**Hand-over note: visit to a small robot workshop**

The firm builds service robots to order, mostly for taxi depots and clinics. Drivers change shifts fast, and wiping each cabin by hand takes too long. They want a mobile UV-C disinfection robot with two telescopic lamp arms, a rising lamp head and two lamp feet, driven from a tablet. They expect to sell 24 a year, usually one per customer.

**Travel.** It rides upright in a van: under 1.8 m high, 600 mm wide and 900 mm long, under 100 kg. It climbs a 1 in 8 ramp and stays put there without power. One person must be able to push a dead robot on the level.

**Work**
- At least 100 W of UV-C lamps in all.
- Arms swing from hanging to level. When level, the tip stands at least 0.9 m outside the base and carries a 0.2 kg dose meter.
- The head rises at least 250 mm.
- Ready for work within 30 s of arriving.
- Speed 0.5 m/s. The stop button halts it within 0.15 m on the level.
- 24 V supply, 220 W in work, 2 hours per charge. Depots have 24 V, 5 A chargers and charge overnight.

**People.** UV-C harms eyes and skin, so the lamps go out when anyone comes near from any side, even with one fault in the circuit. Moving limbs must not crush a hand. Somebody will tread on a lamp foot: 400 N, 300 mm from its hinge, must not bend the hinge.

**Place.** Dry garages and rooms, 5 to 40 °C. Users change tubes and fuses themselves, with the robot standing.

**Making.** The workshop has lathes, mills, saws, a press brake, welding, 3D printers, plastics forming and electronics benches. Nearby suppliers offer casting, moulding, laser and water-jet cutting, extrusion, gear cutting, spinning, plating, painting and board assembly.

---

## What the van and the ramp ask

I size for 88 kg, the sum of my piece weights. The target mass is 75 kg, and the real one must be weighed.

- **Ramp, 1 in 8:** 88 × 9.81 × 0.124 = 107 N, plus about 20 N of rolling drag.
- **Shoulder:** an arm of about 4.7 kg at 0.5 m, plus 0.2 kg at 1.12 m, needs 25 N m when level.
- **Trodden foot:** 400 N × 0.3 m = 120 N m on the hinge.

## Where the arms go when they hang

The 600 mm width decides the layout. With lamps above and below, an arm is 220 mm deep. I fold it into a recess in each side of the column, between uprights with 120 mm clear. The arm is 98 wide at most, so 11 mm is left on each side. A formed well lines the recess and shuts off lift and wiring; beside the arm's tip it leaves about 5.

The shoulders are 1315 high. Drawn in, an arm's tip is 943 from its axis and hangs at 372, above the collar's notch at 360. Fully out it would reach 192 and hit the base, so an arm folds only with its slide home.

| Choice | Taken | Alternative, and why it loses |
|---|---|---|
| Folded arms | in the column, 522 wide overall | beside a 340 column: 340 + 2 × 220 = 780 wide |
| Shoulder drive | worm gearmotor inboard, with a gear stage | gearmotor on the shoulder axis: its 60 mm box needs 30 beside the axis, and the rear cover leaves 18.5 |
| Large gear | 25-tooth sector | full 80-tooth wheel: 61.5 radius in the same 18.5 |
| Arm slide | lead screw | belt: without power a hanging forearm runs out onto the base |
| Ground contact | two driven wheels, two tail castors | added nose castors 200 ahead: at the foot of the ramp they could hang the driven wheels up to 17 mm in the air |

## Base and brakes

Two 6.5 inch hub motors give 8 N m each: 16 / 0.0825 = 194 N, against 127 N on the ramp. Each has a 6 N m spring brake that closes when power goes. Together they hold 145 N. From 0.5 m/s that is 1.6 m/s² and 0.08 m. A latching lever behind each tyre lifts the brake for pushing.

Nothing supports the nose in driving. The centre of mass is about 160 behind the axle and 565 up, so the castors lift at 9.81 × 160 / 565 = 2.8 m/s². On the level, braking stays below that. Nose down on the ramp, the controller's 1.5 m/s² and the slope's 1.2 make 2.7, which is too close: its setting must be lowered there. Two aluminium skids under the nose catch a robot that is pushed over forward. They end 30 above the floor, as the foot of the ramp comes up 25 under them. Four 4.3 kg batteries lie on the floor plate to keep the weight low.

## Shoulders

The motor gives 9 N m at 12 rpm. Through 18 and 80 teeth of module 1.5 that is 40 N m, about 38 after losses, against 25 needed, at 16°/s. The worm locks itself. Its clutch slips at 15 N m, which is 67 N m at the arm. That puts 124 MPa of torsion into the shaft, counted on the 14 mm left under the key seat of the 17 mm end, so the shaft is 42CrMo4.

Two 10 mm aluminium plates carry 6903 bearings, motors and neck. A 10 mm pin in each sector runs in a curved slot of the rear plate, which stops the arm 1.5° beyond each end of its range.

## Slides, neck and feet

**Slides.** A 30 mm square aluminium beam with 4 mm walls carries a 350 mm ball slide on each flank; 170 mm of overlap remains when fully out. A Tr8x2 screw at 540 rpm gives 18 mm/s and 200 N. A hanging forearm weighs far less than that.

**Neck.** A 300 mm actuator, 200 N at 20 mm/s, lifts a head of under 70 N. Two 16 mm rods in four ball bushings take the side loads. At full height the rods still reach 10 mm below the lower bushings. A 100 N push on the crest bends each rod with 100 × 524 / 2 = 26 N m, or 65 MPa.

**Feet.** Each turns on a 20 mm C45 shaft; 120 N m puts 153 MPa into it. A 4 N m worm gearmotor drives it through a 1:1 toothed belt. A hub slipping at 5.5 N m lets a kicked foot give way at about 13 N on its tip. A 14 mm aluminium prop under each foot's spine, 276 from the hinge, ends 18 above the floor; the ramp's crest comes up 15 at most between wheel and castor.

## Materials and processes at 24 a year

| Pieces | Material | Process |
|---|---|---|
| Frame tubes, floor plate, saddles | steel S235 | sawn, laser cut or milled, then welded and powder coated |
| Lid, deck, collar, chest, yoke, head, arm and foot covers | ASA, 2.5 | vacuum formed, trimmed |
| Arm wells | ASA, 2 | vacuum formed |
| Skirt, apron, back panel, bay cover | ASA, 3 | laser cut, bent hot |
| Lamp lugs, meter holders | ASA | printed |
| Cover blocks and posts | mostly ABS | printed or sawn |
| Shoulder plates, hubs, neck and slide blocks, nose skids, foot props | aluminium 6061-T6 | laser cut, sawn, milled or turned |
| Trays, head plate, forearm spines | aluminium 5052-H32, 2 | laser cut; folded where needed |
| Shoulder shafts, sectors | 42CrMo4 | turned; laser cut and hobbed |
| Pinions, foot shafts | C45 | turned, hobbed or milled |

Forming suits two dozen sets: its tools have one half and bear little pressure, while moulding would need a closed metal mould for the same few pieces. It asks for 3° of draft, round edges and one direction of pull. Flat-sided covers are bent and need no mould. ASA stands the lamps' light better than ABS.

## Lamps, supply and people

Eight 14 W T8 tubes in FEP sleeves make 112 W: two on the head, four on the arms, two on the feet. Four ballasts and an inverter raise that to about 150 W. Logic takes some 22 W, the brakes 12 W and the contactor's coil about 6 W, which leaves 30 W of the 220 for driving. The batteries hold 4 × 12 V × 15 Ah = 720 Wh; two hours use 440.

Four radar sensors look forward, rearward and to each side. Any of them, or a broken lead, drops two separate stages of lamp relays. A light barrier watches each 11 mm gap beside a folding arm and blocks that arm's lowering. Neck and slides close their gaps at a reduced current limit.

Motors, slides, actuator, bearings, inverter, computer and sensors are bought. Power, communication, motor and lift boards are our own.

## Leads that move

Head leads climb a conduit that rises with the head, and hang in a free loop inside the column. Each arm's lamp lead rolls in a loop of 18 mm radius between a clip on the beam and one on the forearm.

## Assembly and service

Weld and coat the frame. Fit castors, nose skids, foot drives with their props, supply, lower covers and wheels, then lift and trays. The shoulder box is built on the bench and lowered onto the uprights. Column covers, head, wells, arms and foot shells follow, then lid and deck; the tubes go in last. Lid and deck draw off forward and rearward for fuses and batteries. Tubes twist out, and so do the power board's two fuses, in the back panel.

## Check against the brief

| Target | Verdict |
|---|---|
| 1.8 m high, 600 × 900 | met: about 1.61 m, 522 × 777, limbs folded |
| Under 100 kg | met on paper: 75 targeted, 88 summed; to be weighed |
| Ramp 1 in 8, holds without power | met: 194 N drive and 145 N brake against 127 and 107 |
| Push when dead | about 20 N with both levers down; to be tested |
| 100 W of lamps | met: 112 W |
| Hanging to level, 0.9 m reach, 0.2 kg | met: 1.01 m outside the tail's edge. The meter lies on a holder on top of the arm's tip, under a hook-and-loop strap that comes in the box. It may be 180 long and 75 wide: if it stood out past the tip's end or sides, the arm wouldn't fold |
| Head rise 250 | met: 300 |
| Ready in 30 s | met: arms 6 s then slides 10 s, head 15 s meanwhile |
| 0.5 m/s, stop in 0.15 m | speed met: 350°/s at 82.5 radius is 0.50 m/s; 0.08 m plus the brakes' closing time, which may be 0.14 s at most, to be tested |
| 24 V, 220 W, 2 h | at risk: 440 of 720 Wh is 61%. Lead-acid gives only about 76% of its rating in two hours, and about a seventh less at 5 °C, which is 65%; to be tested in that cold. 12 Ah batteries of the same case, 151 × 98 × 95, would have to give 76% |
| Overnight charge | met: the charger's 5 A also feed the logic, about 1 A, so 30 Ah take about 7.5 h, plus topping up |
| Lamps out near people, one fault | missed in part: with a broken lead or one stuck relay they still go out, but only one sensor looks each way, and one that wrongly reports nobody leaves them on; a second sensor of another make must look each way and drop the same relays, and one false speed or limb position from the controller must not blind both. What kind of sensor that is, where it sees out of the covers and how it learns of the limbs have still to be worked out |
| No crushed hand | not shown: barriers and current limits are there, but a sinking head's 70 N add to the actuator's 100 N, and ISO/TS 15066 allows 140 N on a hand. The neck's limit must go below 70 N; then to be tested |
| 400 N on a foot | shaft holds: 153 MPa against about 305 at yield. Each sintered-bronze bush bears 120 / 0.017 = 7.1 kN, or 29 MPa, and some makers allow only 20: stronger or longer ones must be chosen; whole hinge to be tested |
| 5 to 40 °C | to be tested |
| Driven from a tablet | not shown: the computer has Wi-Fi, but the software has still to be worked out |
| Tubes and fuses by the user | met: tubes twist out, and fuses lie on the battery straps and in the fuse box. The power board's two sit in touch-proof holders in the back panel, beside the stop button, where no board lies behind them; on the board they would need that panel off |

Weak spots:
- A sideways push of about 100 N at the shoulder lifts a wheel. That is the price of the narrow track. The stance must be widened within the 600 mm, though 39 mm more on each side only raise the 100 N to about 125; how axles, brakes, arches and castors move out has still to be worked out. A push of 105 N from behind lifts the castors. The nose skids land at about 9°, and to go over them takes 863 × 0.277 / 1.33 = 180 N. A shove with a run-up isn't in that sum, and must be tested.
- A trodden foot may lose its cover and tube even if the hinge survives. The tube's FEP sleeve then holds glass and mercury, for a little less light. Whether the firm can live with that loss is still to be asked. With the foot fully open the tread also comes close to tipping the robot: 400 × 0.32 = 128 N m about the line from wheel to castor, against 863 × 0.177 = 153. If only the arm on that side is out, it and its meter add 25 N m and use up all the rest, so the wider stance must cover this too. The foot's prop lands after a lean of 3.5° and then carries the tread; to be tested.
- The arm slides are open to dust. Wipers or a bellows must be designed for them.
- Covers at head and forearm close to gaps of a few millimetres, so the current limits there matter.

## Open points

- The model that follows still lacks the second presence sensors, the wider stance, the stronger foot bushes, the wipers or bellows for the arm slides, and the lower limits for the neck and for braking on the ramp. All must be worked out before its release.

design.py (build123d, millimetres) builds the pieces and their assembly, and ends with product, the parts list, where each made piece names the folder of its shop programs. Its other words: bodies: what moves as one, the first standing still; joins: how the copies of a body hold; joints: a tree, each at 0 in the pose drawn; stops: copies that meet at the end of a range; couples: gears, screws, belts and cables; rolls: how it runs on the floor; cables: drawn only; order: each copy with the way it comes from, and how far; show: about six seconds of the product at work; along: threaded on before the wire is fixed; yearly: how many are made in a year; spec: the ratings, loads, sizes and flows of such a product; drives: what moves each axis; tools: tool points with their payload; unit: two parts of one bought reducer or screw. Part 1 of 6:

FILE: design.py
"""A mobile UV-C disinfection robot with two telescopic lamp arms, a rising head and two lamp feet.

Covers and frame are drawn from the floor under the column, arm pieces from the shoulder axis, foot pieces from the hinge."""

import contextlib
import functools
import math
from collections import defaultdict, namedtuple

from build123d import *


# ================================================================ axes
SIDES = (("left", 1), ("right", -1))  # the robot's own left is +x
WHEEL_X, WHEEL_Y, WHEEL_R, TYRE_W = 213, -178, 82.5, 42
SHOULDER_X, SHOULDER_Z = 145, 1315
DROOP = (4.7, 2.2)
SWING = (-90, 2)  # an arm's range from level
ARM_STROKE = 180
NECK_STROKE = 300
FOOT_X, FOOT_Y, FOOT_OPEN, FOOT_SWING = 213, -38, (26.5, 25), 90
OVERRUN = 1.5  # degrees between the end of a shoulder's or foot's range and its steel stop

# ================================================================ skin
WALL = 2.5  # vacuum-formed covers; all are ASA, which bears the lamps' light better than ABS
SKIRT_T = 3  # hot-bent covers
BOND = 0.1  # glue line at a trimmed rim, and on the side of a cover that the tool doesn't form
DRAFT = 3
LEAN = math.tan(math.radians(DRAFT))
PAST = 45  # a skin runs on this far past its trim line
REACH = 3000

SKIRT_Z, SKIRT_X, SKIRT_NOSE, SKIRT_CORNER_Y, SKIRT_END, ARCH_R = (80, 237), 231, (99, -400), -312, (-80, 125), 92
APRON_X, APRON_Y, APRON_TOP = 186, (-8, 350), 285  # the rear skirt
LID_Z0, LEDGE_Z, DECK_Z, LID_X, LID_NOSE, LID_CORNER_Y, LID_END_Y, LEDGE_W = 229, 275, 293, 238, (102, -407), -317, -100, 18
HUMP_Z, HUMP_TOP_X, HUMP_FOOT_X, HUMP_Y, HUMP_BROW_Y, HUMP_END_Y = 350, 90, 160, -248, -305, -205
LID_SCREW = (-138, 253)  # one in each side
NOSE_DENT, NOSE_DENT_Y, NOSE_SLOT, NOSE_SLOT_Z = ((19, 247), (27, 278)), -392, (27, 9), 268
DECK_Y0, DECK_Z0, DECK_X = -112, 219, 243
BOOT_Y, BOOT_Z = 152, DECK_Z + WALL + 3  # behind the collar the deck is raised, and its ledges end
TAIL_X, TAIL_Y, TAIL_Z = 259, (338, 366), (217, 305)
COLLAR_X, COLLAR_Z0, STEP_Z, LIP_Z, STEP_Y, LIP_X, LIP_Y = 187, DECK_Z + WALL + 1, 357, 370, (-240, 150), 182, (-158, 140)
COLLAR_WINDOW = 170, (-127, 129)  # the collar stays on the frame; the lid draws out forward from under it, and the deck rearward
COLLAR_NOTCH = 52, 360  # in each side of the lip, so that a folding arm's tip passes with 10 to spare
PANEL_X, PANEL_Y, PANEL_RIM_Y, PANEL_Z = 166, -122, -62, (345, 835)
CHEST_X, CHEST_Y, CHEST_NOTCH = 170, -128, ((65, 813), (102, 772))
SEAM = ((52, 1295), (160, 1318))  # between chest and yoke
CHEST_RIDGE, CHEST_BROW, CHEST_TUCK, CHEST_WAIST = (-186, 1083), (-138, 1310), (-153, 1040), (-140, 980)
PAD_SIDE = ((-164, 1330), (-196, 1200, 300), (-200, 1075))
PAD_FOOT, PAD_EDGE = ((167, -137, 1316), (56, -143, 1288), (56, -163, 1188), (165, -184, 1086)), ((80, -177, 1275), (80, -191, 1211))
EMBLEM, EMBLEM_Z = 84, 1235
YOKE_TOP, YOKE_CHIN = (-113, 1411), (-137, 1296)
CAP_X, CAP_Y, CAP_Z, CAP_TAB_Z, CAP_NOTCH = (131, 174), (-130, 140), (1324, 1429), 1378, (52, 1362)
BACK_X, BACK_Y, BACK_Z = 166.5, (62, 125), (356, 1411)

HEAD_X, HEAD_Y, HEAD_Z, JAW, JAW_Y = 147, (-260, 217), (1432, 1497), (113, 1360), -197
SCREEN, SCREEN_Z, CAMERA_AT, CAMERA_D = (138, 78), 1429, (-83, 1413), 7
CREST_X, CREST_TOE, CREST_BROW, CREST_CROWN, CREST_HEEL = (74, 42), -236, (-22, 1601), (176, 1611), 196
CREST_DENT_Z, CREST_DENT_Y = 1525, -132

# Along an arm from its shoulder axis, with the slide right out; heights from that axis.
ARM_Y = 48
SLEEVE_X, SLEEVE_Z, SLEEVE_SLOPE, SLEEVE_BEVEL = (14, 230), (-14, 78), ((14, 22), (85, 78)), (28, 50)
FORE_X, FORE_RIM, FORE_SLOPE, RIDGE, CHEEK = (413, 857), -33, ((475, 64), (857, 23)), (24, 66), ((435, 75), (475, 62))
BELLY_X, BELLY_SEAM, BELLY_Y, BELLY_Z, TONGUE_Y, TONGUE_RIM = (430, 1096), (655, 656), 45, (-70, -29), 38, -60
TIP_X, TIP_RIM, TIP_KNEE, TIP_DIP, TIP_HUMP, TIP_END = (858, 1123), -62, (889, 23), (983, -21), (1031, -2), (1123, -39)
TIP_PAD, TIP_Y = ((1014, 1092), 46, -39), 41
METER_SEAT = (995, 1095), 20, (-0.5, 2), 6  # on top of the tip: from and to, half its width, its underside and top, and how long its feet are
FOOT_S, FOOT_W, FOOT_Z, FOOT_CHIN = (-20, 408), (-10, 34), (66, 181), (18, 75)

# Lamps: 14 W T8 tubes on G13 caps (IEC 60061: pins 2.4 across, 12.7 apart).
LAMP_D, LAMP_L, LAMP_PINS, LAMP_GAP, LAMP_HIGH = 25.5, 361.2, 12.7, 386, 16
TOP_LAMP_X, LOW_LAMP_X, HEAD_LAMP, FOOT_LAMP = 625, 878, (106, -13), (12, 193)
LUGS = {"lamp": (28, 34, 34), "short": (18, 34, 34), "root": (19, 26, 50), "head": (48, 38, 38)}  # long, wide, high
SOCKET, SOCKET_DEEP, LEAD_AT, LEAD_D = 14, 10, 7, 10
PEG_HOLE, PEG_PLAY, PEG_PITCH = 6, 0.3, 20  # two pegs under each lug place and clock it on its cover
REFLECTOR = (350, 24, 0.5)

# ================================================================ inside
# Welded frame of 25 mm square tube
TUBE, TUBE_WALL, TUBE_R = 25, 2, 3
FLOOR_Z, FLOOR_T = 100, 4
FLOOR_TOP = FLOOR_Z + FLOOR_T
RAIL_TOP = FLOOR_TOP + TUBE
POST_X, POST_Y, POST_TOP = 147.5, 72.5, 1290
FRAME_Y = POST_Y + TUBE / 2
RAIL_Y, BRACE_Z, SEAT_Z = (-348, 323), 260, 945
TRAY_SCREW_Z, BOX_SCREW_Z = (400, 800, 1110), (1230, 1275)
BRAKE_NOTCH = 163, 32
FLOOR_OUTLINE = ((96, -395), (226, -308), (226, -275), (185, -270), (185, WHEEL_Y - BRAKE_NOTCH[1]), *((BRAKE_NOTCH[0], WHEEL_Y + y) for y in (-BRAKE_NOTCH[1], BRAKE_NOTCH[1])),
                 (185, WHEEL_Y + BRAKE_NOTCH[1]), (185, FOOT_Y + 20), (181, FOOT_Y + 26), (181, 343))
FLOOR_CABLE_HOLE = (112, -120)
RIVET_NUT, FLOOR_GROMMET, SHEET_GROMMET = (7, 12), (22, 17), (14, 10)  # hole and length; hole and bore

# Running gear
AXLE_D, AXLE_FLAT, SADDLE, SADDLE_X, SADDLE_BOLTS, AXLE_CAP_T = 16, 6, (50, 50, 22), 137, (32, 32), 8
BRAKE_D, BRAKE_X = 56, (166, 192)  # the spring brake on each hub motor's inner side
RELEASE, RELEASE_KNOB, RELEASE_DIP, RELEASE_SWING = (95, 12, 3), (12, 22), 15, 20  # its release lever points rearward, and is pushed down behind the tyre
CASTOR_AT, CASTOR_R, CASTOR_TRAIL, CASTOR_STEM = (117, 268), 37.5, 28, (10, 18)
NOSE_SKID_AT, NOSE_SKID_D, NOSE_SKID_Z = (90, -375), 20, 30  # the foot of the ramp comes up 25 under them

# Supply
BATTERY, BATTERY_X, BATTERY_Y, TERMINAL = (98, 151, 95), 49, (-245, 220), (25, 60)
STRAP_W, STRAP_X, BATTERY_PLAY = 40, 102, 2
STRAP_PAD, STRAP_PAD_X, PAD_SQUEEZED, EDGE_PAD = (60, 36, 6), 63, 4, (36, 18, 3)  # foam, squeezed by a third, takes up the batteries' scatter
SHEET = 2  # aluminium trays, straps and spines
UNITS = {  # case between its two lugs, and where it stands on its plate
    "Inverter": ((188, 136, 55), [(0, 10)]), "Contactor": ((50, 36, 44), [(-45, -120)]), "Fuse box": ((140, 85, 38), [(0, 240)]), "Fuse holder": ((40, 22, 26), [(0, 0)]),
    "Ballast": ((150, 40, 24), [(x, 590) for x in (-75, -25, 25, 75)]), "Presence sensor": ((36, 24, 10), [(0, 1090)]),
    "Wheel controller": ((130, 60, 28), [(0, 430)]), "Loudspeaker": ((70, 32, 18), [(-60, 1075), (60, 1075)]), "Air scanner": ((70, 50, 26), [(0, 1020)]),
    "Light barrier": ((20, 11, 34), [(x, 1351) for x in (-157.5, 157.5)]), "Slide sensor": ((30, 14, 30), [(333, 0)]),
    "Angle sensor": ((30, 20, 8), [(x, SHOULDER_Z) for x in (-SHOULDER_X, SHOULDER_X)])}
LUG_OUT = 6
FUSE_PLATE, FUSE_PLATE_Z, FUSE_PITCH = 170, (228, 268), 20  # behind the rear cross rail; the box's terminals lie round its edges, and its fuses face the rear
BAY_Z, BAY_COVER_X, BAY_COVER_TOP, BAY_SCREW_X, BAY_PLAY = BRACE_Z + TUBE / 2, POST_X - TUBE / 2 - 1, 388, 100, 0.5  # the pan that closes the column over inverter and belts
BARRIER_REFLECTOR, BARRIER_REFLECTOR_AT = (16, 8, 10), (154, 320)  # a beam runs down to each, 5 inside its upright
REAR_RADAR, SIDE_RADAR, RADAR_BRACKET = (0, 1108), (148, 1016), (30, 32, 68)  # the other three presence sensors; their bracket's foot, upstand and length
FLOOR_EARTH, TRAY_EARTH, HEAD_EARTH, BEAM_EARTH, SPINE_EARTH = (120, 104), (90, 400), (110, 130), 145, (1030, -52)
CLINCH_HOLE = 5.4  # for the self-clinching M4 nuts in the 2 mm sheets
BOARDS = {"Power board": ((190, 130), [(0, 540)]), "Lift board": ((190, 80), [(0, 680)]), "Motor board": ((190, 80), [(0, 790)]),
          "Communication board": ((110, 90), [(-55, 900)]), "Computer": ((85, 56), [(60, 885)])}
MOTOR_PLUGS = {"motor 1": (-84, 13), "motor 2": (-84, -13), "motor 3": (84, 13), "motor 4": (84, -13), "sensor 1": (-70, 32), "sensor 2": (-54, 32), "sensor 3": (70, 32),
               "sensor 4": (54, 32), "supply": (-72, -32), "bus in": (-22, 32), "bus out": (22, -32)}
PLUGS = {  # the middle of each socket on its board
    "Power board": {"mains": (-70, 57), "ballast 1": (-39, 57), "ballast 2": (-13, 57), "ballast 3": (13, 57), "ballast 4": (39, 57), "supply": (-82, -51), "control": (-84, -25),
                    "computer": (84, -46), "coil": (84, -28), "stop": (84, -11), "brake 1": (-84, 0), "brake 2": (84, 2),
                    "logic fuse": (-84, 18), "lamp fuse": (-84, 40)},
    "Motor board": {**MOTOR_PLUGS, **{f"barrier {k + 1}": (37 + 13 * k, -32) for k in range(4)}}, "Lift board": MOTOR_PLUGS,
    "Communication board": {"control": (-47, -8), "wheels": (-30, -37), "bus": (0, -37), "range": (-47, 17), **{f"presence {k + 1}": (16.5 * k - 37.5, 37) for k in range(4)},
                            "air": (27.5, 37), "emblem": (39.5, 37), "usb": (39, 0)},
    "Computer": {"supply": (10, -22), "usb": (-31, 0), "display": (-24, 22), "camera": (-12, 22), "speaker 1": (0, 22), "speaker 2": (10, 22)}}
BOARD_T, BOARD_HIGH, BOARD_EDGE, STANDOFF_HOLE = 2, 8, 4.5, 4.2
SUPPLY_SOCKET_HIGH, SUPPLY_PEG_HOLE, SUPPLY_PEG_EDGE = 5, 3, 6.6  # the power board's supply socket is a right-angle Mini-Fit 5569, with its mouth in the board's edge
BOARD_REST, BOARD_REST_D = (26, 54), 7  # nylon, under the power board between its ballast sockets
COMPUTER_HOLES, COMPUTER_EDGE = (58, 49), 3.5  # Raspberry Pi format, M2.5
TRAY_Z, BALLAST_PLATE_Z, TRAY_CABLE_Z = (380, 1125), (380, 1190), 630
STOP_Z, SWITCH_X, SWITCH_Z, PANEL_HOLE = 1160, 60, 170, 22.5
PANEL_FUSE_AT, PANEL_FUSE_D = ((60, 1175), (60, 1145)), 12.5  # the power board's logic and lamp fuses, in the back panel

# Shoulder: a module 1.5 stage behind a worm gearmotor, 6903 bearings, DIN 6885 keys; a 6803 bearing takes two thirds of each pinion's load. The gearmotor's clutch lets
# the arm give at 70 N m, three times its weight; the shaft's end then bears 135 MPa, the sector's key 240 (80 under the arm alone), the hub's 100, the pinion's teeth 210
# and the stop pin 175. The box goes over the uprights with 2 to spare, lands on four dowels
BOX_X, BOX_Z, BOX_T, BOX_SHIM = 163, (1215, 1405), 10, 2
BOX_Y = (-FRAME_Y - BOX_SHIM, FRAME_Y)
DOWEL, REST_DOWEL_X = (5, 20), 139
DOWEL_SLIP_HOLE = 5.03  # the dowels of neck blocks and pinion bracket are pressed into those, and slip into the plates
MODULE, PINION_TEETH, WHEEL_TEETH, SECTOR_TEETH, SECTOR_FIRST, GEAR_W, BACKLASH = 1.5, 18, 80, 25, 18, 12, 0.1
SECTOR_T, SECTOR_HUB_R = 15, 16
STOP_PIN, STOP_R, STOP_SLOT = (10, 28), 35, 11
PINION_X = SHOULDER_X - MODULE * (PINION_TEETH + WHEEL_TEETH) / 2
GEAR_Y = FRAME_Y + BOX_T + 4
WORM_BOLTS, WORM_SHAFT_D, PINION_HUB, PINION_BEARING = 42, 10, (19, 4), (17, 26, 5)
BRACKET, BRACKET_FOOT, BRACKET_BOLTS, BRACKET_DOWELS = (180, 35, 26), (80, 20), 60, 28
SHAFT_D, JOURNAL_D, SHOULDER_BEARING = 20, 17, (17, 30, 7)
SHAFT_END = GEAR_Y + SECTOR_T - 0.5
HUB_KEY, GEAR_KEY, PINION_KEY = (6, 28, 3.5, 12.8), (5, SHAFT_END - GEAR_Y, 3, 10.8), (3, 18, 1.8, 6.4)  # wide, long, seat depth, keyway from the axis
MAGNET, MAGNET_CUP, SECTOR_WASHER = (6, 3), (12, 5, 15, 1.5), (6.6, 22, 2)  # the cup's spigot and its length, its head and its height; it turns 1.5 clear of the sensor
HUB_R, HUB_W, HUB_HIGH, HUB_END, BEAM_BOLTS = 16, 20, 21, 108, (36, 96)  # the shank is loose in the raw tube, and screwed up against its top wall
TIE, TIE_AT, TOP_SCREW_Y, TOP_PLATE_Y = 16, (142, 1397), 50, (-70, 121.5)

# Arm wells: a formed trough in each side of the column takes the folded arm, and shuts off the lift and the wiring. Both are screwed to two bars that lie between their floors,
WELL_WALL, WELL_PLAY, WELL_RIM_X, WELL_Z, WELL_HOLE = 2, 0.5, 143, (COLLAR_NOTCH[1], 1275), 5  # its rim lies between the uprights, inside the light barriers' beams
WELL_BAR, WELL_BAR_CHAMFER, WELL_BAR_EDGE, WELL_SCREW_Y = (20, 25), 1, 8, (20, -40)  # the screws of one side pass those of the other
BAR_SLEEVE = (5.3, 8, WELL_BAR[1])  # of steel; it takes the preload of the upper bar's screw
GUARD_X, GUARD_Z, GUARD_SCREW_Y, GUARD_POST_Z = 112, (1245, TIE_AT[1] - TIE / 2), 20, 1262
GUARD_SLOT, GUARD_SLOT_Y, GUARD_SLOT_TOP = 12, 31.5, 1312  # the arm's leads are pushed up into two slots, and swing in them
WELL_FLOOR = ((WELL_BAR[0] / 2, 915), (60, 965, 30), (60, 1085), (GUARD_X + SKIRT_T, 1140, 30))  # deepest at the lower lamp; it steps out past the lift's motor, then past the shoulder's

# Arm: 30 mm beam, 45 mm ball slides, Tr8x2 lead screw
BEAM, BEAM_WALL, BEAM_X = 30, 4, (20, 706)
LEAD_CLIP_X, LEAD_CLIP_HIGH, LEAD_CLIP_TAB, LEAD_BOW = (285, 500), 4, 7.5, (385, 44)
LAMP_PLUG, LAMP_PLUG_AT, SIGNAL_PLUG, SIGNAL_PLUG_AT = (24, 14, 20), (218, 8), (24, 12, 10), (170, 7)
JUNCTION, JUNCTION_PLUG, JUNCTION_WAYS = (70, 16, 12), (10, 14), 5  # the lamps' distributor; its plugs go in from above
SLIDE, SLIDE_X, SLIDE_SCREWS, SPINE_SCREWS = (350, 12.7, 45), 271, (425, 600), (480, 770)
SCREW_Z, MOTOR_FACE, MOTOR_BOLTS, SCREW_BEARING = -41, 437, 31, (8, 22, 7)
BLOCK_W, MOTOR_BLOCK_T, END_BLOCK_T, NUT_BLOCK_T, BLOCK_BOLTS = 29, 8, 10, 20, 17
NEAR_BLOCK = 484
FAR_BLOCK = NEAR_BLOCK + END_BLOCK_T + ARM_STROKE + NUT_BLOCK_T
NUT_BLOCK_Z, NUT_RECESS, NUT_BOLTS, NUT_BLOCK_SCREWS = (-56, -24), 7, 16, (-49, -31)
SPINE_Y, SPINE_X, SPINE_TOP = BEAM / 2 + SLIDE[1], (440, 1050), ((800, 14), (940, -38))
SPINE_Z, SPINE_GAP = BELLY_Z[0] + WALL, 9
SHELF_END, SHELF_Z, SHELF_CLIP_X, SHELF_STUD, DUCT, DUCT_X = (495, 16), 52, 484, (3, 10), (8, 7, 1), (690, 895)
SLEEVE_POSTS, FORE_BLOCKS, FORE_BLOCK_Y, BELLY_SCREWS, TIP_BLOCK = (120, 185), (505, 820), 35, ((630, 705), 19), (1025, 16)

# Neck: two 16 mm shafts in LM16UU bushings, one each side of the actuator. The bushings slip into H7 seats under a keeper, and dowels line up the two blocks.
ROD_D, ROD_Y, ROD_L, ROD_SEAT, RAM_D = 16, 40, 515, 31, 20
BUSHING, BUSHING_SEAT, KEEPER_L, KEEPER_SCREW_Y = (28, 37), (28.01, 37.1), 140, 64
NECK_BLOCK, NECK_BOLTS, NECK_DOWELS, NECK_BLOCK_Z = (45, 40), 24, (8, 32), (1257, 1345)
LIFT_PIN_Z, PIN_D, PIN_HOLE, PIN_GRIP = (SEAT_Z + 20, 1455), 6, 6.1, 33.2
HEAD_BLOCK, HEAD_BOLTS, HEAD_POSTS, FACE_POST = (32, 132, 40), (18, 116), ((70, -170), (70, 185)), (106, 1395)
HEAD_FLOOR = HEAD_Z[0] + SHEET
HEAD_HATCH, HEAD_PLUG_X, HEAD_PLUG_Y = (55, (150, 205)), (50, -40, -55), 130  # under the back of the head, for the plugs of lamps, display and camera
# The head's leads go down a conduit that rises with it and never leaves the top plate. They are clamped at both ends, and hang between in a free loop inside the column.
CONDUIT, CONDUIT_AT, CONDUIT_Z, CONDUIT_THREAD, CONDUIT_NUT = (20, 16.8), (-40, 20), (1085, HEAD_FLOOR + 8), 20, (24, 4)
CLAMP, CLAMP_EAR, CLAMP_SCREWS, CLAMP_WAYS = (44, 12, 10), 6, 32, {"camera": (-7, 3), "display": (0, 4), "lamps": (7, 5)}  # where each lead lies, and its diameter
HEAD_CLAMP_Y, COLUMN_CLAMP_Z = 92, 1160
LCD, LCD_FRAME = (155.2, 88.2, 5.5), (190, 104, 8)  # a 6.2 inch panel, whose lit area fills the window

# Foot: 20 mm shaft in bronze bushes, in a steel block that is welded to the side rail; 400 N at 300 from the hinge puts 155 MPa into the shaft. Toothed belt 350 long,
# tightened by sliding the motor, and both pulleys keyed. The motor's pulley slips on its hub at 5.5 N m, 13 N on the foot's tip: the belt then pulls 380 N, 10 above the gearbox,
# which is 76 MPa in the motor's shaft. A kicked foot swings on until its spine's lobes meet the stop pin
FOOT_SHAFT_D, PULLEY_BORE, FOOT_BLOCK, FOOT_BUSH = 20, 12, ((POST_X + TUBE / 2 - FOOT_X, 18), 35, 25), (24, 10, 28, 2)
FOOT_BAR, FOOT_BAR_END, FOOT_EYE_R, FOOT_LOBE_R, FOOT_POSTS = 20, 286, 17, 25, (90, 265)
FOOT_PIN, FOOT_PIN_R = (8, 40), 22
FOOT_PROP_D, FOOT_PROP_Z, FOOT_PROP_AT = 14, 18, 276  # it carries a tread; the ramp's crest comes up 15 at most between wheel and castor
FOOT_BAR_Z = FLOOR_TOP + FOOT_BLOCK[2] + FOOT_BUSH[3]
PULLEY_Z, PULLEY_TEETH, BELT_PITCH, BELT_SPAN, FOOT_MOTOR_BOLTS = 153, 22, 5, 120, ((-14, 14), (-8, 32))
FOOT_MOTOR, RISER_T = (40, (-17, 41), 35), 10
PULLEY_KEY, SLIP_KEY = (4, 16, 2.5, 7.8), (2, 20, 1.2, 5)  # wide, long, seat depth, keyway from the axis
SENSOR_ARM_R, SENSOR_ARM_HOLE, SENSOR_ARM_BOLTS = 27, 29, (-44, 26)

# Blocks and posts that the covers are screwed by
POST_D, PILOT, FINE_PILOT = 16, 3.3, 2.3
LID_POST, DECK_POSTS, APRON_BLOCKS = (180, -290), ((118, 170), (100, 332)), (120, 200)
DECK_DIMPLE_R = 7  # the deck's screws sit in dimples, so that its lower front draws out over the posts
LID_BRACKET_X, LID_BRACKET_T, LID_BRACKET_BOLTS = (162, 184), 10, (167, 179)
PANEL_BLOCK, PANEL_BLOCK_Z, CHEST_BLOCK_Z, YOKE_BLOCK_Z = (50, 16, 30), (450, 730), (870, 1160), 1365
SKIRT_BLOCK, CAP_SCREWS = (30, 20, 20), (121, 18)


# ================================================================ drawing helpers
def both(*half):
    """An outline that is symmetric about its second axis, from its right half."""
    return [*half, *((-p[0], *p[1:]) for p in reversed(half) if p[0])]


def on(a, b, x):
    """The point at x on the line from a to b."""
    return x, a[1] + (b[1] - a[1]) * (x - a[0]) / (b[0] - a[0])


def at_height(a, b, z):
    return on(a[::-1], b[::-1], z)[::-1]


def lump(radius, inset, *outlines, facets=()):
    """What its outlines (plane, corners) have in common, less its facets (three points each), with round edges.
    A corner's third number is its radius. inset shrinks it all round."""
    with BuildPart() as body:
        for k, (plane, corners) in enumerate(outlines):
            with BuildSketch(plane) as sketch:
                Polygon(*[p[:2] for p in corners], align=None)
                offset(amount=-radius, kind=Kind.INTERSECTION)
                for p in (p for p in corners if len(p) > 2):
                    fillet(sketch.vertices().sort_by_distance((*p[:2], 0))[0], p[2] - radius)
            extrude(amount=REACH, both=True, mode=Mode.INTERSECT if k else Mode.ADD)
        middle = body.part.center()
        for a, b, c in (map(Vector, facet) for facet in facets):
            normal = (b - a).cross(c - a).normalized()
            normal *= math.copysign(1, normal.dot(a - middle))
            split(bisect_by=Plane(a - normal * radius, z_dir=normal), keep=Keep.BOTTOM)
        offset(amount=radius - inset)
    return body.part


def twin(axis, *facets):
    """Facets and their mirror images across that axis."""
    return [[tuple(v * (side if k == axis else 1) for k, v in enumerate(p)) for p in facet] for facet in facets for side in (1, -1)]


def joined(*lumps, less=()):
    with BuildPart() as body:
        for one in lumps:
            add(one)
        for one in less:
            add(one, mode=Mode.SUBTRACT)
    return body.part


def blended(shape, radius, above=0, hollow=True):
    """The shape with its hollow creases rounded, or its sharp ridges."""
    solid, sides = shape.solid(), {}
    for face in solid.faces():
        for edge in face.edges():
            sides.setdefault(edge, []).append(face)
    normals = {edge: [face.normal_at(edge @ 0.5) for face in faces] for edge, faces in sides.items() if len(faces) == 2 and edge.center().Z > above}
    creases = [edge for edge, (a, b) in normals.items() if a.get_angle(b) > 3 and solid.is_inside(edge @ 0.5 + (a - b).normalized() * 0.2) == hollow]
    with BuildPart() as body:
        add(solid.fillet(radius, creases))
    return body.part


def block(x, y, z, mode=Mode.ADD):
    """A box between two values on each axis."""
    with Locations((min(x), min(y), min(z))):
        return Box(*(abs(b - a) for a, b in (x, y, z)), align=Align.MIN, mode=mode)


def pm(v):
    return -v, v


ALL = pm(REACH)


def formed(skin, x=ALL, y=ALL, z=ALL, wall=WALL):
    """A cover: its skin, hollowed to one wall and trimmed."""
    with BuildPart() as cover:
        add(skin(0))
        add(skin(wall), mode=Mode.SUBTRACT)
        block(x, y, z, Mode.INTERSECT)
    return cover.part


def rising(half, z0, z1, draft=DRAFT):
    """A drafted section that is half wide at its rim z0, and ends at z1."""
    lean = math.tan(math.radians(draft)) * (1 if z1 > z0 else -1)
    low = z0 - math.copysign(PAST, z1 - z0)
    return both((half - lean * (low - z0), low), (half - lean * (z1 - z0), z1))


def leaning(a, b, z0, z1):
    """The same between a and b."""
    return [((a + b) / 2 + u, z) for u, z in rising((b - a) / 2, z0, z1)]


def nosed(radius, inset, half, nose, corner_y, z0, z1):
    """One tier of the front lid: five drafted facets in plan."""
    facet = ((nose[0], nose[1], z0), (half, corner_y, z0), (nose[0], nose[1] + LEAN * (z1 - z0) * 1.2, z1))
    return lump(radius, inset, (Plane.XZ, rising(half, z0, z1)), (Plane.YZ, leaning(nose[1], LID_END_Y + PAST, z0, z1)), facets=twin(0, facet))


def drum(d, z0, z1, at=(0, 0), mode=Mode.ADD):
    with Locations((*at, min(z0, z1))):
        return Cylinder(d / 2, abs(z1 - z0), align=(Align.CENTER, Align.CENTER, Align.MIN), mode=mode)


def peg(d, at, along, length, mode=Mode.ADD):
    with Locations(Plane(at, z_dir=along)):
        return Cylinder(d / 2, length, align=(Align.CENTER, Align.CENTER, Align.MIN), mode=mode)


def turned(profile, mode=Mode.ADD):
    """A body of revolution about z, from its (radius, z) corners."""
    with BuildSketch(Plane.XZ) as section:
        Polygon(*profile, align=None)
    return revolve(section.sketch, Axis.Z, mode=mode)


def polar(r, degrees):
    return r * math.cos(math.radians(degrees)), r * math.sin(math.radians(degrees))


def grid(wide, long):
    return [(x, y) for x in pm(wide / 2) for y in pm(long / 2)]


def sided(*points):
    return [(side * x, *rest) for x, *rest in points for side in (1, -1)]


UP, DOWN, OUT, IN, AFT, FORE = (0, 0, 1), (0, 0, -1), (1, 0, 0), (-1, 0, 0), (0, 1, 0), (0, -1, 0)
PITCH = {3: 0.5, 4: 0.7, 5: 0.8, 6: 1}
LEAD_IN = 0.5
BEARING_PRESS, BUSH_PRESS = 0.02, 0.04  # a bored seat is so much under the ring that it holds
Bore = namedtuple("Bore", "kind d depth at along")


def bores(kind, d, depth, along, *points):
    """kind: through, sunk (through, for a flush rivet nut), blind, tap, blind tap (depth of the thread), ream, blind ream, seat (bored, flat floor) or recess (milled)."""
    return [Bore(kind, d, depth, tuple(at), along) for at in points]


def drill_point(d):
    return d / 2 / math.tan(math.radians(59))


def drilled(holes):
    """Cuts the holes from the part in hand."""
    cutters = []
    for hole in holes:
        r, z = hole.d / 2, hole.depth
        mouth = [(0, 0), (r + LEAD_IN, 0), (r, LEAD_IN)] if hole.kind in ("sunk", "ream", "blind ream", "seat") else [(0, 0), (r, 0)]
        if hole.kind == "blind tap":
            core, floor = hole.d - PITCH[hole.d], z + 3 * PITCH[hole.d]
            end = [(core / 2, z), (core / 2, floor), (0, floor + drill_point(core))]
        else:
            end = [(0, z + drill_point(hole.d) * (hole.kind in ("blind", "blind ream")))]
        section = Face(Wire.make_polygon([(u, 0, w) for u, w in (*mouth, (r, z), *end)]))
        cutters.append(Plane(hole.at, z_dir=hole.along) * Solid.revolve(section, 360, Axis.Z))
    for cutter in cutters:
        add(cutter, mode=Mode.SUBTRACT)


def pierced(d, points):
    with Locations(*points):
        Circle(d / 2, mode=Mode.SUBTRACT)


def rounded(corners, radius, mode=Mode.ADD):
    with BuildSketch() as outline:
        Polygon(*corners, align=None)
        fillet(outline.vertices(), radius)
    return add(outline.sketch, mode=mode)


def plate(flat, thickness, holes=()):
    with BuildPart() as part:
        extrude(flat, amount=thickness, dir=UP)
        drilled(holes)
    return part.part


class Folds:
    """A section bent from sheet: its legs from x = 0 outward, measured outside, and the angles between them."""

    def __init__(self, thickness, radius, legs, angles, sides=(1, -1)):
        self.thickness, self.radius, self.sides = thickness, radius, sides
        self.k = 0.38 if radius <= thickness else 0.43 if radius <= 3 * thickness else 0.5
        self.starts, self.bends = [0], []  # in the flat: where each leg's measure begins; each bend's middle, allowance and angle
        for leg, angle in zip(legs, angles):
            setback, allowance = (radius + thickness) * math.tan(math.radians(abs(angle) / 2)), math.radians(abs(angle)) * (radius + self.k * thickness)
            tangent = self.starts[-1] + leg - setback
            self.bends.append((tangent + allowance / 2, allowance, angle))
            self.starts.append(tangent + allowance - setback)
        self.end = self.starts[-1] + legs[-1]

    def fold(self, flat):
        def strip(a, b):
            return (flat & (Pos((a + b) / 2, 0) * Face.make_rect(abs(b - a), 2 * REACH))).faces()

        lumps = []
        for side in (1, -1):
            place, start = Location(), 0
            if side * (flat.bounding_box().max.X if side > 0 else flat.bounding_box().min.X) <= 0:
                continue
            for middle, allowance, angle in self.bends if side in self.sides else ():
                x = side * (middle - allowance / 2)
                lumps += [place * Solid.extrude(face, (0, 0, self.thickness)) for face in strip(start, x)]
                start = x + side * allowance
                span = strip(x, start)[0].bounding_box()
                centre = Vector(x, 0, self.thickness + self.radius if angle > 0 else -self.radius)
                section = Face(Wire.make_polygon([(x, span.min.Y, 0), (x, span.max.Y, 0), (x, span.max.Y, self.thickness), (x, span.min.Y, self.thickness)]))
                lumps.append(place * Solid.revolve(section, abs(angle), Axis(centre, (0, -side * angle, 0))))
                place = place * Pos(centre) * Rot(0, -side * angle, 0) * Pos(-centre) * Pos(-side * allowance, 0, 0)
            lumps += [place * Solid.extrude(face, (0, 0, self.thickness)) for face in strip(start, side * REACH)]
        return joined(*lumps)


# ================================================================ the skin, link by link
@functools.cache
def lid_skin(inset):
    toe = LID_NOSE[1] + LEDGE_W
    rim = nosed(6, inset, LID_X, LID_NOSE, LID_CORNER_Y, LID_Z0, LEDGE_Z)
    deck = nosed(7, inset, LID_X - LEDGE_W, (LID_NOSE[0] - 6, toe - 2), LID_CORNER_Y + 11, LID_Z0, DECK_Z)
    side = [(toe + 3, LID_Z0), (toe + 6, DECK_Z - 3), (HUMP_BROW_Y, HUMP_Z, 150), (HUMP_END_Y, HUMP_Z), (HUMP_END_Y + 12, LID_Z0)]
    flank = ((HUMP_TOP_X, HUMP_Y, HUMP_Z), (HUMP_FOOT_X, HUMP_Y, DECK_Z), (HUMP_TOP_X + 4, toe, DECK_Z))
    front = both(at_height((HUMP_TOP_X, HUMP_Z), (HUMP_FOOT_X, DECK_Z), DECK_Z - 30), at_height((HUMP_TOP_X, HUMP_Z), (HUMP_FOOT_X, DECK_Z), HUMP_Z + 10))
    hump = lump(8, inset, (Plane.YZ, side), (Plane.XZ, front), facets=twin(0, flank))
    (low, z0), (high, z1) = NOSE_DENT
    front, floor = LID_NOSE[1], NOSE_DENT_Y
    side = [(front - 12, z0 - 8), (floor, z0 + 12), (floor + 1, DECK_Z - 7), (floor + 14, DECK_Z + 16), (front - 12, DECK_Z + 16)]
    dent = lump(1.5, -inset, (Plane.YZ, side), (Plane.XY, both((50, front - 20), (50, floor + 30))), facets=twin(0, ((low, front, z0), (high, front, z1), (low - 6, floor, z0))))
    return blended(joined(blended(joined(rim, deck, hump), 3.5 + inset), less=[dent]), 4.5 - inset, above=z0 - 5, hollow=False)


@functools.cache
def deck_skin(inset):
    def ends(past):
        return Plane.YZ, leaning(DECK_Y0 - past, TAIL_Y[1] + past, DECK_Z0, DECK_Z + 9)

    rim = lump(6, inset, (Plane.XZ, rising(DECK_X, DECK_Z0, LEDGE_Z + WALL + 0.5)), ends(38))
    deck = lump(7, inset, (Plane.XZ, rising(DECK_X - LEDGE_W, DECK_Z0, DECK_Z + WALL)), ends(20))
    boot = lump(7, inset, (Plane.XZ, rising(DECK_X + 0.5, DECK_Z0, BOOT_Z)), (Plane.YZ, leaning(BOOT_Y - LEAN * (BOOT_Z - DECK_Z0), TAIL_Y[1] + 29, DECK_Z0, BOOT_Z)))
    floor, radius, deep = DECK_Z + WALL - inset, DECK_DIMPLE_R + inset * math.tan(math.pi / 8), 2 * (BOOT_Z - DECK_Z)
    with BuildPart() as dimples, Locations(*level(floor, sided(*DECK_POSTS))):
        Cone(radius, radius + deep, deep, align=(Align.CENTER, Align.CENTER, Align.MIN))
    return joined(blended(joined(rim, deck), 3 + inset), boot, less=[dimples.part])


@functools.cache
def tail_skin(inset):
    side = [(y, z) for z, y in leaning(TAIL_Z[0] - 20, TAIL_Z[1], *TAIL_Y)]
    return lump(6, inset, (Plane.XY, rising(TAIL_X, *TAIL_Y)), (Plane.YZ, side))


@functools.cache
def collar_skin(inset):
    step = lump(9, inset, (Plane.XZ, rising(COLLAR_X, COLLAR_Z0, STEP_Z)), (Plane.YZ, leaning(*STEP_Y, COLLAR_Z0, STEP_Z)))
    lip = lump(7, inset, (Plane.XZ, rising(LIP_X, STEP_Z, LIP_Z)), (Plane.YZ, leaning(*LIP_Y, STEP_Z, LIP_Z)))
    return blended(joined(step, lip), 4 + inset)


def breast(radius, inset, half, *profile, flare=0.15, facets=()):
    """A part of the column's front: its profile from the top down, between drafted sides."""
    (_, top), (_, low) = profile[0][:2], profile[-1][:2]
    rim = PANEL_RIM_Y + PAST
    side = [(rim, top + flare * (rim - profile[0][0])), *profile, (rim, low - flare * (rim - profile[-1][0]))]
    return lump(radius, inset, (Plane.XY, rising(half, PANEL_RIM_Y, -250)), (Plane.YZ, side), facets=facets)


@functools.cache
def panel_skin(inset):
    return breast(8, inset, PANEL_X, (PANEL_Y, PANEL_Z[1] + 20), (PANEL_Y, PANEL_Z[0] - 20))


@functools.cache
def chest_skin(inset):
    slab = breast(9, inset, CHEST_X, (CHEST_WAIST[0], CHEST_RIDGE[1] + 40), CHEST_WAIST, (CHEST_Y, CHEST_NOTCH[1][1] - 20))
    tuck = breast(9, inset, CHEST_X, at_height(CHEST_TUCK, CHEST_WAIST, CHEST_RIDGE[1]), at_height(CHEST_TUCK, CHEST_WAIST, CHEST_WAIST[1] - 40))
    keel = breast(9, inset, CHEST_X, at_height(CHEST_RIDGE, CHEST_BROW, CHEST_BROW[1] + 30), (*CHEST_RIDGE, 16), at_height(CHEST_RIDGE, CHEST_TUCK, CHEST_TUCK[1] - 25))
    a, b, c, d = PAD_FOOT
    side = [(PANEL_RIM_Y + PAST, PAD_SIDE[0][1]), *PAD_SIDE, (PANEL_RIM_Y + PAST, PAD_SIDE[-1][1])]
    plan = [(20, PANEL_RIM_Y + PAST), *rising(CHEST_X - 0.2, PANEL_RIM_Y, -250)[:2], (20, -250)]
    pad = lump(9, inset, (Plane.XY, plan), (Plane.YZ, side), facets=[(a, b, PAD_EDGE[0]), (b, c, PAD_EDGE[0]), (c, d, PAD_EDGE[1])])
    return blended(joined(slab, tuck, keel, pad, mirror(pad, Plane.YZ)), 12 + inset, above=CHEST_TUCK[1] + 20)


@functools.cache
def yoke_skin(inset):
    return breast(8, inset, CHEST_X, YOKE_TOP, at_height(YOKE_TOP, YOKE_CHIN, YOKE_CHIN[1] - 20), flare=LEAN)


@functools.cache
def cap_skin(inset):
    return lump(6, inset, (Plane.XY, [(x, y) for y, x in leaning(*CAP_Y, *CAP_X)]), (Plane.XZ, [(x, z) for z, x in leaning(CAP_Z[0] - 20, CAP_Z[1], *CAP_X)]))


@functools.cache
def well_skin(inset):
    """The left one, open toward +x."""
    deep, shallow, rim, top = WELL_FLOOR[0][0], WELL_FLOOR[-1][0], WELL_RIM_X + 30, WELL_Z[1] + PAST
    sill = [(x, WELL_Z[0] - WELL_WALL + LEAN * (WELL_RIM_X - x)) for x in (rim, deep)]
    side = [*sill, *WELL_FLOOR, (shallow, top), (rim, top + LEAN * (rim - shallow))]
    return lump(8, inset, (Plane.XZ, side), (Plane.XY, [(x, y) for y, x in rising(POST_Y - TUBE / 2 - WELL_PLAY, WELL_RIM_X, 0)]))


@functools.cache
def face_skin(inset):
    chin = ((JAW[0], JAW_Y, JAW[1]), (HEAD_X, JAW_Y, HEAD_Z[0] - 3), (JAW[0] - 2.4, HEAD_Y[0], JAW[1] + 2.8))
    side = [(y, z) for z, y in leaning(JAW[1] - 1, HEAD_Z[1], JAW_Y, HEAD_Y[0])]
    return lump(6, inset, (Plane.XY, rising(HEAD_X + 0.5, JAW_Y, HEAD_Y[0])), (Plane.YZ, side), facets=twin(0, chin))


@functools.cache
def skull_skin(inset):
    return lump(6, inset, (Plane.XZ, rising(HEAD_X + 1.5, *HEAD_Z)), (Plane.YZ, leaning(JAW_Y - 25, HEAD_Y[1], *HEAD_Z)))


@functools.cache
def crest_skin(inset):
    top, low = HEAD_Z[1], HEAD_Z[1] - PAST
    side = [at_height((CREST_TOE, top), CREST_BROW, low), (*CREST_BROW, 330), (*CREST_CROWN, 62), at_height((CREST_HEEL, top), CREST_CROWN, low)]
    flank = (CREST_X[0], top), (CREST_X[1], CREST_CROWN[1])
    crest = lump(16, inset, (Plane.YZ, side), (Plane.XZ, both(at_height(*flank, low), at_height(*flank, CREST_CROWN[1] + 10))))
    z, y = CREST_DENT_Z, CREST_DENT_Y
    dent = lump(2, -inset, (Plane.YZ, [(y - 90, z - 3), (y - 8, z), (y + 22, z + 55), (y - 90, z + 55)]), (Plane.XZ, both((13, z - 6), (39, z + 60))))
    return blended(joined(crest, less=[dent]), 4 - inset, above=top, hollow=False)


@functools.cache
def sleeve_skin(inset):
    low = SLEEVE_Z[0] - PAST
    side = [at_height(*SLEEVE_SLOPE, low), SLEEVE_SLOPE[1], (SLEEVE_X[1] + 15, SLEEVE_Z[1]), (SLEEVE_X[1] + 25, low)]
    section = both(*rising(ARM_Y, SLEEVE_Z[0], SLEEVE_BEVEL[1])[:2], (SLEEVE_BEVEL[0], SLEEVE_Z[1]))
    return lump(5, inset, (Plane.XZ, side), (Plane.YZ, section))


def bevel(a, b, half=ARM_Y):
    """The two chamfers along a top edge from a to b."""
    return twin(1, ((a[0], half - 20, a[1]), (b[0], half - 20, b[1]), (a[0], half - 2, a[1] - 24)))


def ridge(inset, *side):
    return lump(5, inset, (Plane.XZ, side), (Plane.YZ, rising(RIDGE[0], FORE_SLOPE[1][1], RIDGE[1], 3)))


@functools.cache
def forearm_skin(inset):
    low, (x0, x1) = FORE_RIM - PAST, (FORE_X[0] - 15, FORE_X[1] + 15)
    sides = Plane.YZ, rising(ARM_Y, FORE_RIM, 90)
    main = lump(5, inset, (Plane.XZ, [(x0 - 10, low), (x0, FORE_SLOPE[0][1]), FORE_SLOPE[0], on(*FORE_SLOPE, x1), (x1 + 8, low)]), sides, facets=bevel(*FORE_SLOPE))
    rib = ridge(inset, (x0 - 10, low), (x0, RIDGE[1] + 9), (x1 - 3, RIDGE[1] + 9), (x1 + 8, low))
    brow = (x0, CHEEK[0][1])
    side = [(x0 - 10, low), brow, CHEEK[0], on(*CHEEK, CHEEK[1][0] + 70), (CHEEK[1][0] + 75, low)]
    inner = ((0, 19, CHEEK[0][1]), (1, 19, CHEEK[0][1]), (0, 15.5, RIDGE[1]))
    cheek = lump(5, inset, (Plane.XZ, side), (Plane.YZ, [*sides[1][:2], (5, 90), (5, low)]), facets=[inner, bevel(brow, CHEEK[0], ARM_Y + 2)[0], bevel(*CHEEK, ARM_Y + 2)[0]])
    return joined(main, rib, cheek, mirror(cheek, Plane.XZ))


@functools.cache
def belly_skin(inset):
    rim, keel = BELLY_Z[1], BELLY_Z[0]
    main = lump(6, inset, (Plane.XZ, leaning(BELLY_X[0] - 20, FORE_X[1], rim, keel)), (Plane.YZ, rising(BELLY_Y, rim, keel)))
    tongue = lump(6, inset, (Plane.XZ, leaning(FORE_X[1] - 60, BELLY_X[1] + 1, rim, keel)), (Plane.YZ, rising(TONGUE_Y, rim, keel)))
    return joined(main, tongue)

@functools.cache
def tip_skin(inset):
    low, x0 = TIP_RIM - PAST, TIP_X[0] - 15

    def sides(back):
        return twin(1, ((TIP_X[0], ARM_Y + 1 - back, TIP_RIM), (TIP_X[1], TIP_Y - back, TIP_RIM), (TIP_X[0], ARM_Y + 1 - back - 60 * LEAN, TIP_RIM + 60)))

    wide = Plane.YZ, rising(60, TIP_RIM, 90)
    wedge = lump(5, inset, (Plane.XZ, [(x0 - 8, low), (x0, TIP_KNEE[1] + 1), TIP_KNEE, on(TIP_KNEE, TIP_DIP, TIP_HUMP[0]), (TIP_HUMP[0] + 4, low)]), wide,
                 facets=sides(0) + bevel(TIP_KNEE, TIP_DIP, ARM_Y + 4) + bevel((x0, TIP_KNEE[1] + 1), TIP_KNEE))
    nose = ridge(inset, (x0 - 8, low), (x0, RIDGE[1] + 1), (TIP_KNEE[0] - 5, RIDGE[1] - 1, 16), (TIP_KNEE[0] + 14, 0), (TIP_KNEE[0] + 17, low))
    bill = lump(5, inset, (Plane.XZ, [(TIP_DIP[0] - 44, low), on(TIP_DIP, TIP_HUMP, TIP_DIP[0] - 40), (*TIP_HUMP, 40), (TIP_END[0] - 1, TIP_END[1]), (TIP_END[0] + 1.5, low)]), wide, facets=sides(0.2))
    dip = lump(5, inset, (Plane.XZ, leaning(TIP_DIP[0] - 25, TIP_DIP[0] + 25, TIP_RIM, TIP_DIP[1] + 3)), wide, facets=sides(0.4))
    (a, b), half, top = TIP_PAD
    pad = lump(4, inset, (Plane.XZ, leaning(a, b, TIP_RIM, top)), (Plane.YZ, rising(half, TIP_RIM, top, 4)))
    return joined(wedge, nose, bill, dip, pad)


@functools.cache
def foot_skin(inset):
    """The left foot about its hinge: +y toward its tip, +x outward."""
    chin = ((0, FOOT_S[1] - FOOT_CHIN[0], FOOT_Z[0]), (0, FOOT_S[1], FOOT_Z[0] + FOOT_CHIN[1]), (20, FOOT_S[1] - FOOT_CHIN[0] - 1, FOOT_Z[0]))
    return lump(5, inset, (Plane.XZ, [(x, z) for z, x in leaning(*FOOT_Z, *FOOT_W)]), (Plane.XY, [(x, y) for y, x in leaning(FOOT_S[0] - 20, FOOT_S[1], *FOOT_W)]), facets=[chin])


# ================================================================ base covers
SKIRT_FACET = (SKIRT_X - SKIRT_NOSE[0], SKIRT_CORNER_Y - SKIRT_NOSE[1])
SKIRT_TURN = math.degrees(math.atan2(*SKIRT_FACET[::-1]))
SKIRT_FOLDS = Folds(SKIRT_T, 3, (SKIRT_NOSE[0], math.hypot(*SKIRT_FACET), SKIRT_END[0] - SKIRT_CORNER_Y), (SKIRT_TURN, 90 - SKIRT_TURN))
APRON_FOLDS = Folds(SKIRT_T, 9, (APRON_X, APRON_Y[1] - APRON_Y[0]), (90,))


def flat_skirt():
    axle, end = SKIRT_FOLDS.starts[2] + WHEEL_Y - SKIRT_CORNER_Y, SKIRT_FOLDS.end
    with BuildSketch() as flat:
        Polygon(*both((axle, SKIRT_Z[0]), (axle, SKIRT_END[1]), (end, SKIRT_END[1]), (end, SKIRT_Z[1])), align=None)
        pierced(2 * ARCH_R, sided((axle, WHEEL_R)))
    return flat.sketch


def make_skirt():
    return SKIRT_FOLDS.fold(flat_skirt())


def flat_apron():
    with BuildSketch() as flat:
        rounded(both((APRON_FOLDS.end, SKIRT_Z[0]), (APRON_FOLDS.end, APRON_TOP)), 6)
        pierced(PANEL_HOLE, sided((SWITCH_X, SWITCH_Z)))
        with Locations(*sided((APRON_FOLDS.starts[1] + 290, 170))), GridLocations(14, 0, 6, 1):  # air for the inverter
            SlotOverall(60, 5, rotation=90, mode=Mode.SUBTRACT)
    return flat.sketch


def make_apron():
    return APRON_FOLDS.fold(flat_apron())


BAY_FOLDS = Folds(SKIRT_T, 3, (FRAME_Y - BAY_PLAY, BAY_COVER_TOP - BAY_Z), (90,))
BAY_SCREW_AT = grid(2 * BAY_SCREW_X, 2 * POST_Y)


def flat_bay_cover():
    """The column's floor. Its flanges rise inside both trays, so that no hand or dropped thing gets to the inverter, the fuses or the belts."""
    with BuildSketch() as flat:
        RectangleRounded(2 * BAY_FOLDS.end, 2 * BAY_COVER_X, 4)
        pierced(6, [at[::-1] for at in BAY_SCREW_AT])
    return flat.sketch


def make_bay_cover():
    return BAY_FOLDS.fold(flat_bay_cover())


def nose_slot():
    with BuildSketch() as slot, Locations((0, NOSE_SLOT_Z)):
        RectangleRounded(*NOSE_SLOT, 2)
    return slot.sketch


def routed(cover, *cuts, holes=()):
    """A formed cover less its cuts: (plane, sketch, from, to along the plane's normal)."""
    with BuildPart() as part:
        add(cover)
        for plane, sketch, a, b in cuts:
            extrude(plane.offset(a) * sketch, amount=b - a, dir=plane.z_dir, mode=Mode.SUBTRACT)
        drilled(holes)
    return part.part


def outline(corners, radius):
    with BuildSketch() as sketch:
        rounded(corners, radius)
    return sketch.sketch


def window(x, y, radius):
    return outline([(x[0], y[0]), (x[1], y[0]), (x[1], y[1]), (x[0], y[1])], radius)


def lid_side(z, inset=0):
    return LID_X - LEAN * (z - LID_Z0) - inset / math.cos(math.radians(DRAFT))


def lid_normal(s):
    x, z = polar(1, DRAFT)
    return s * x, 0, z


LID_SCREW_AT = {s: Vector(s * lid_side(LID_SCREW[1]), *LID_SCREW) for _, s in SIDES}
LID_HOLES = [hole for s, at in LID_SCREW_AT.items() for hole in bores("through", 4.5, WALL + 1, tuple(-Vector(lid_normal(s))), at + Vector(lid_normal(s)) / 2)]
DECK_HOLES = bores("through", 5.5, WALL, DOWN, *((*at, DECK_Z + WALL) for at in sided(*DECK_POSTS)))


def make_lid():
    return routed(formed(lid_skin, y=(-REACH, LID_END_Y), z=(LID_Z0, REACH)), (Plane.XZ, nose_slot(), -NOSE_DENT_Y - 6, REACH), holes=LID_HOLES)


def deck_window():
    return window(pm(COLLAR_WINDOW[0]), (DECK_Y0 - 15, COLLAR_WINDOW[1][1]), 8)


def make_deck():
    return routed(formed(deck_skin, y=(DECK_Y0, TAIL_Y[1] - WALL - BOND), z=(DECK_Z0, REACH)), (Plane.XY, deck_window(), 0, REACH), holes=DECK_HOLES)


def make_tail():
    return formed(tail_skin, y=(TAIL_Y[0], REACH), z=(TAIL_Z[0], REACH))


def collar_window():
    return window(pm(COLLAR_WINDOW[0]), COLLAR_WINDOW[1], 8)


def collar_arch():
    """Where the collar straddles the lid's hump."""
    flank = (HUMP_TOP_X + 2.5, HUMP_Z + 1), (HUMP_FOOT_X + 5, DECK_Z + 1)
    return outline(both(at_height(*flank, DECK_Z - 14), flank[0]), 3.5)


def collar_notch(s):
    return window(sorted((s * (COLLAR_WINDOW[0] - 7), s * (COLLAR_X + 7))), pm(COLLAR_NOTCH[0]), 6)


def make_collar():
    return routed(formed(collar_skin, z=(COLLAR_Z0, REACH)), (Plane.XY, collar_window(), 0, REACH), (Plane.XZ, collar_arch(), -STEP_Y[0] - 14, REACH),
                  *((Plane.XY, collar_notch(s), COLLAR_NOTCH[1], REACH) for _, s in SIDES))


# ================================================================ column covers
BACK_FOLDS = Folds(SKIRT_T, 9, (BACK_X, BACK_Y[1] - BACK_Y[0]), (90,))
KEEL_LEAN = math.degrees(math.atan2(CHEST_BROW[0] - CHEST_RIDGE[0], CHEST_BROW[1] - CHEST_RIDGE[1]))
EMBLEM_PANE, EMBLEM_T = 96, 3


def make_lower_panel():
    return formed(panel_skin, y=(-REACH, PANEL_RIM_Y), z=PANEL_Z)


def hem_notch():
    hem = CHEST_NOTCH[1][1]
    return outline(both(*CHEST_NOTCH, (CHEST_X - 30, hem), (CHEST_X - 30, hem - 22)), 8)


def seam_notch():
    return outline(both(*SEAM, (CHEST_X + 20, SEAM[1][1]), (CHEST_X + 20, SEAM[1][1] + 22)), 8)


def emblem_window():
    return window(pm(EMBLEM / 2), (EMBLEM_Z - EMBLEM / 2, EMBLEM_Z + EMBLEM / 2), 5)


YOKE_SEAM = both(*((x, z + 1) for x, z in ((CHEST_X + 20, SEAM[1][1]), *SEAM[::-1])))


def make_chest():
    cover = formed(chest_skin, y=(-REACH, PANEL_RIM_Y), z=(CHEST_NOTCH[1][1], SEAM[1][1]))
    return routed(cover, *((Plane.XZ, cut, 0, REACH) for cut in (hem_notch(), seam_notch(), emblem_window())))


def make_yoke():
    under = outline([*YOKE_SEAM, *((x, YOKE_CHIN[1] - 60) for x in pm(CHEST_X + 20))], 9)
    return routed(formed(yoke_skin, y=(-REACH, PANEL_RIM_Y)), (Plane.XZ, under, 0, REACH))


def cap_cuts():
    """The notch for the arm, and the front wall below the tab."""
    low = CAP_Z[0] - 12
    return window(pm(CAP_NOTCH[0]), (low, CAP_NOTCH[1]), 6), window((CAP_Y[0] - 12, CAP_Y[0] + 9), (low, CAP_TAB_Z), 6)


def make_shoulder_cover():
    return routed(formed(cap_skin, x=(CAP_X[0], REACH), z=(CAP_Z[0], REACH)), *((Plane.YZ, cut, 0, REACH) for cut in cap_cuts()))


def flat_back_panel():
    """All of it is."""
    with BuildSketch() as flat:
        rounded(both((BACK_FOLDS.end, BACK_Z[0]), (BACK_FOLDS.end, BACK_Z[1])), 4)
        pierced(5.5, sided(*((POST_X, z) for z in TRAY_SCREW_Z)))
        pierced(PANEL_HOLE, [(0, STOP_Z)])
        pierced(PANEL_FUSE_D + 0.2, PANEL_FUSE_AT)
        with Locations(*(at for name in TRAY_UNITS for at in UNITS[name][1])), GridLocations(0, 11, 1, 4):
            SlotOverall(80, 5, mode=Mode.SUBTRACT)
    return flat.sketch


def make_back_panel():
    return BACK_FOLDS.fold(flat_back_panel())


WELL_BAR_L, WELL_BAR_Z = 2 * (FRAME_Y - BAY_PLAY - SKIRT_T - BOND), (BAY_COVER_TOP, SEAT_Z - TUBE - WELL_BAR[1])  # one lies turned over between the bay cover's flanges, one under the lift's seat
WELL_BAR_HOLES = (bores("through", BAR_SLEEVE[1] + 0.2, WELL_BAR[1], UP, (0, 0, 0))
                  + bores("through", PILOT, WELL_BAR[0], OUT, *((-WELL_BAR[0] / 2, y, WELL_BAR_EDGE) for one in WELL_SCREW_Y for y in pm(one))))
WELL_SCREW_AT = [*((WELL_FLOOR[0][0] + WELL_WALL, y, z + edge) for z, edge in zip(WELL_BAR_Z, pm(WELL_BAR_EDGE)) for y in WELL_SCREW_Y), (WELL_FLOOR[-1][0] + WELL_WALL, 0, GUARD_POST_Z)]
WELL_HOLES = bores("through", WELL_HOLE, WELL_WALL, IN, *WELL_SCREW_AT)
GUARD_FOLDS = Folds(SKIRT_T, 3, (GUARD_Z[1] - GUARD_Z[0], TIE_AT[0] + TIE / 2 - GUARD_X), (90,), sides=(1,))


def make_arm_well():
    return routed(formed(well_skin, x=(0, WELL_RIM_X), z=(0, WELL_Z[1]), wall=WELL_WALL), holes=WELL_HOLES)


def flat_well_bar():
    with BuildSketch() as flat:
        Rectangle(WELL_BAR[0], WELL_BAR_L)
    return flat.sketch


def make_well_bar():
    """The chamfer leads it in between the bay cover's flanges."""
    with BuildPart() as part:
        extrude(flat_well_bar(), amount=WELL_BAR[1])
        chamfer(part.edges().group_by(Axis.Z)[-1], WELL_BAR_CHAMFER)
        drilled(WELL_BAR_HOLES)
    return part.part


def flat_shoulder_guard():
    """x runs up from its lower edge; the flange lies under the shoulder tie."""
    with BuildSketch() as flat:
        add(window((0, GUARD_FOLDS.end), pm(FRAME_Y - 1), 3))
        with Locations(*((0, y) for y in pm(GUARD_SLOT_Y))):
            SlotOverall(2 * (GUARD_SLOT_TOP - GUARD_Z[0]), GUARD_SLOT, mode=Mode.SUBTRACT)
        pierced(4.5, [(GUARD_POST_Z - GUARD_Z[0], 0), *((GUARD_FOLDS.end - TIE / 2, y) for y in pm(GUARD_SCREW_Y))])
    return flat.sketch


def make_shoulder_guard():
    return GUARD_FOLDS.fold(flat_shoulder_guard())


def flat_emblem_pane():
    return window(pm(EMBLEM_PANE / 2), pm(EMBLEM_PANE / 2), 5)


def make_emblem_pane():
    return plate(flat_emblem_pane(), EMBLEM_T)


# ================================================================ head covers
HEAD_FOLDS = Folds(SHEET, 2, (-JAW_Y, HEAD_FLOOR - JAW[1] - 2), (90,), sides=(1,))
FACE_HOLES = bores("through", CAMERA_D + 0.1, WALL, AFT, (CAMERA_AT[0], HEAD_Y[0], CAMERA_AT[1]))


def lug_holes(face, out, across):
    """In a cover, under the lug whose lead leaves it at face: the lead's hole, and one on each side for the pegs."""
    start, aside = Vector(face) + Vector(out) / 2, Vector(across) * PEG_PITCH / 2
    return [*bores("through", LEAD_D, WALL + 1.5, tuple(-Vector(out)), start), *bores("through", PEG_HOLE, WALL + 1.5, tuple(-Vector(out)), start - aside, start + aside)]


def lead_ends(middle):
    return [middle + way * (LAMP_GAP / 2 + LEAD_AT) for way in (-1, 1)]


FACE_HOLES += [hole for x in pm(HEAD_LAMP[0]) for hole in lug_holes((x, lead_ends(HEAD_LAMP[1])[0], HEAD_Z[1] - 0.8), UP, OUT)]
SKULL_HOLES = [hole for x in pm(HEAD_LAMP[0]) for hole in lug_holes((x, lead_ends(HEAD_LAMP[1])[1], HEAD_Z[1]), UP, OUT)]


def screen_window():
    return window(pm(SCREEN[0] / 2), (SCREEN_Z - SCREEN[1] / 2, SCREEN_Z + SCREEN[1] / 2), 3)


def make_face_shell():
    return routed(formed(face_skin, y=(-REACH, JAW_Y - BOND)), (Plane.XZ, screen_window(), 0, REACH), holes=FACE_HOLES)
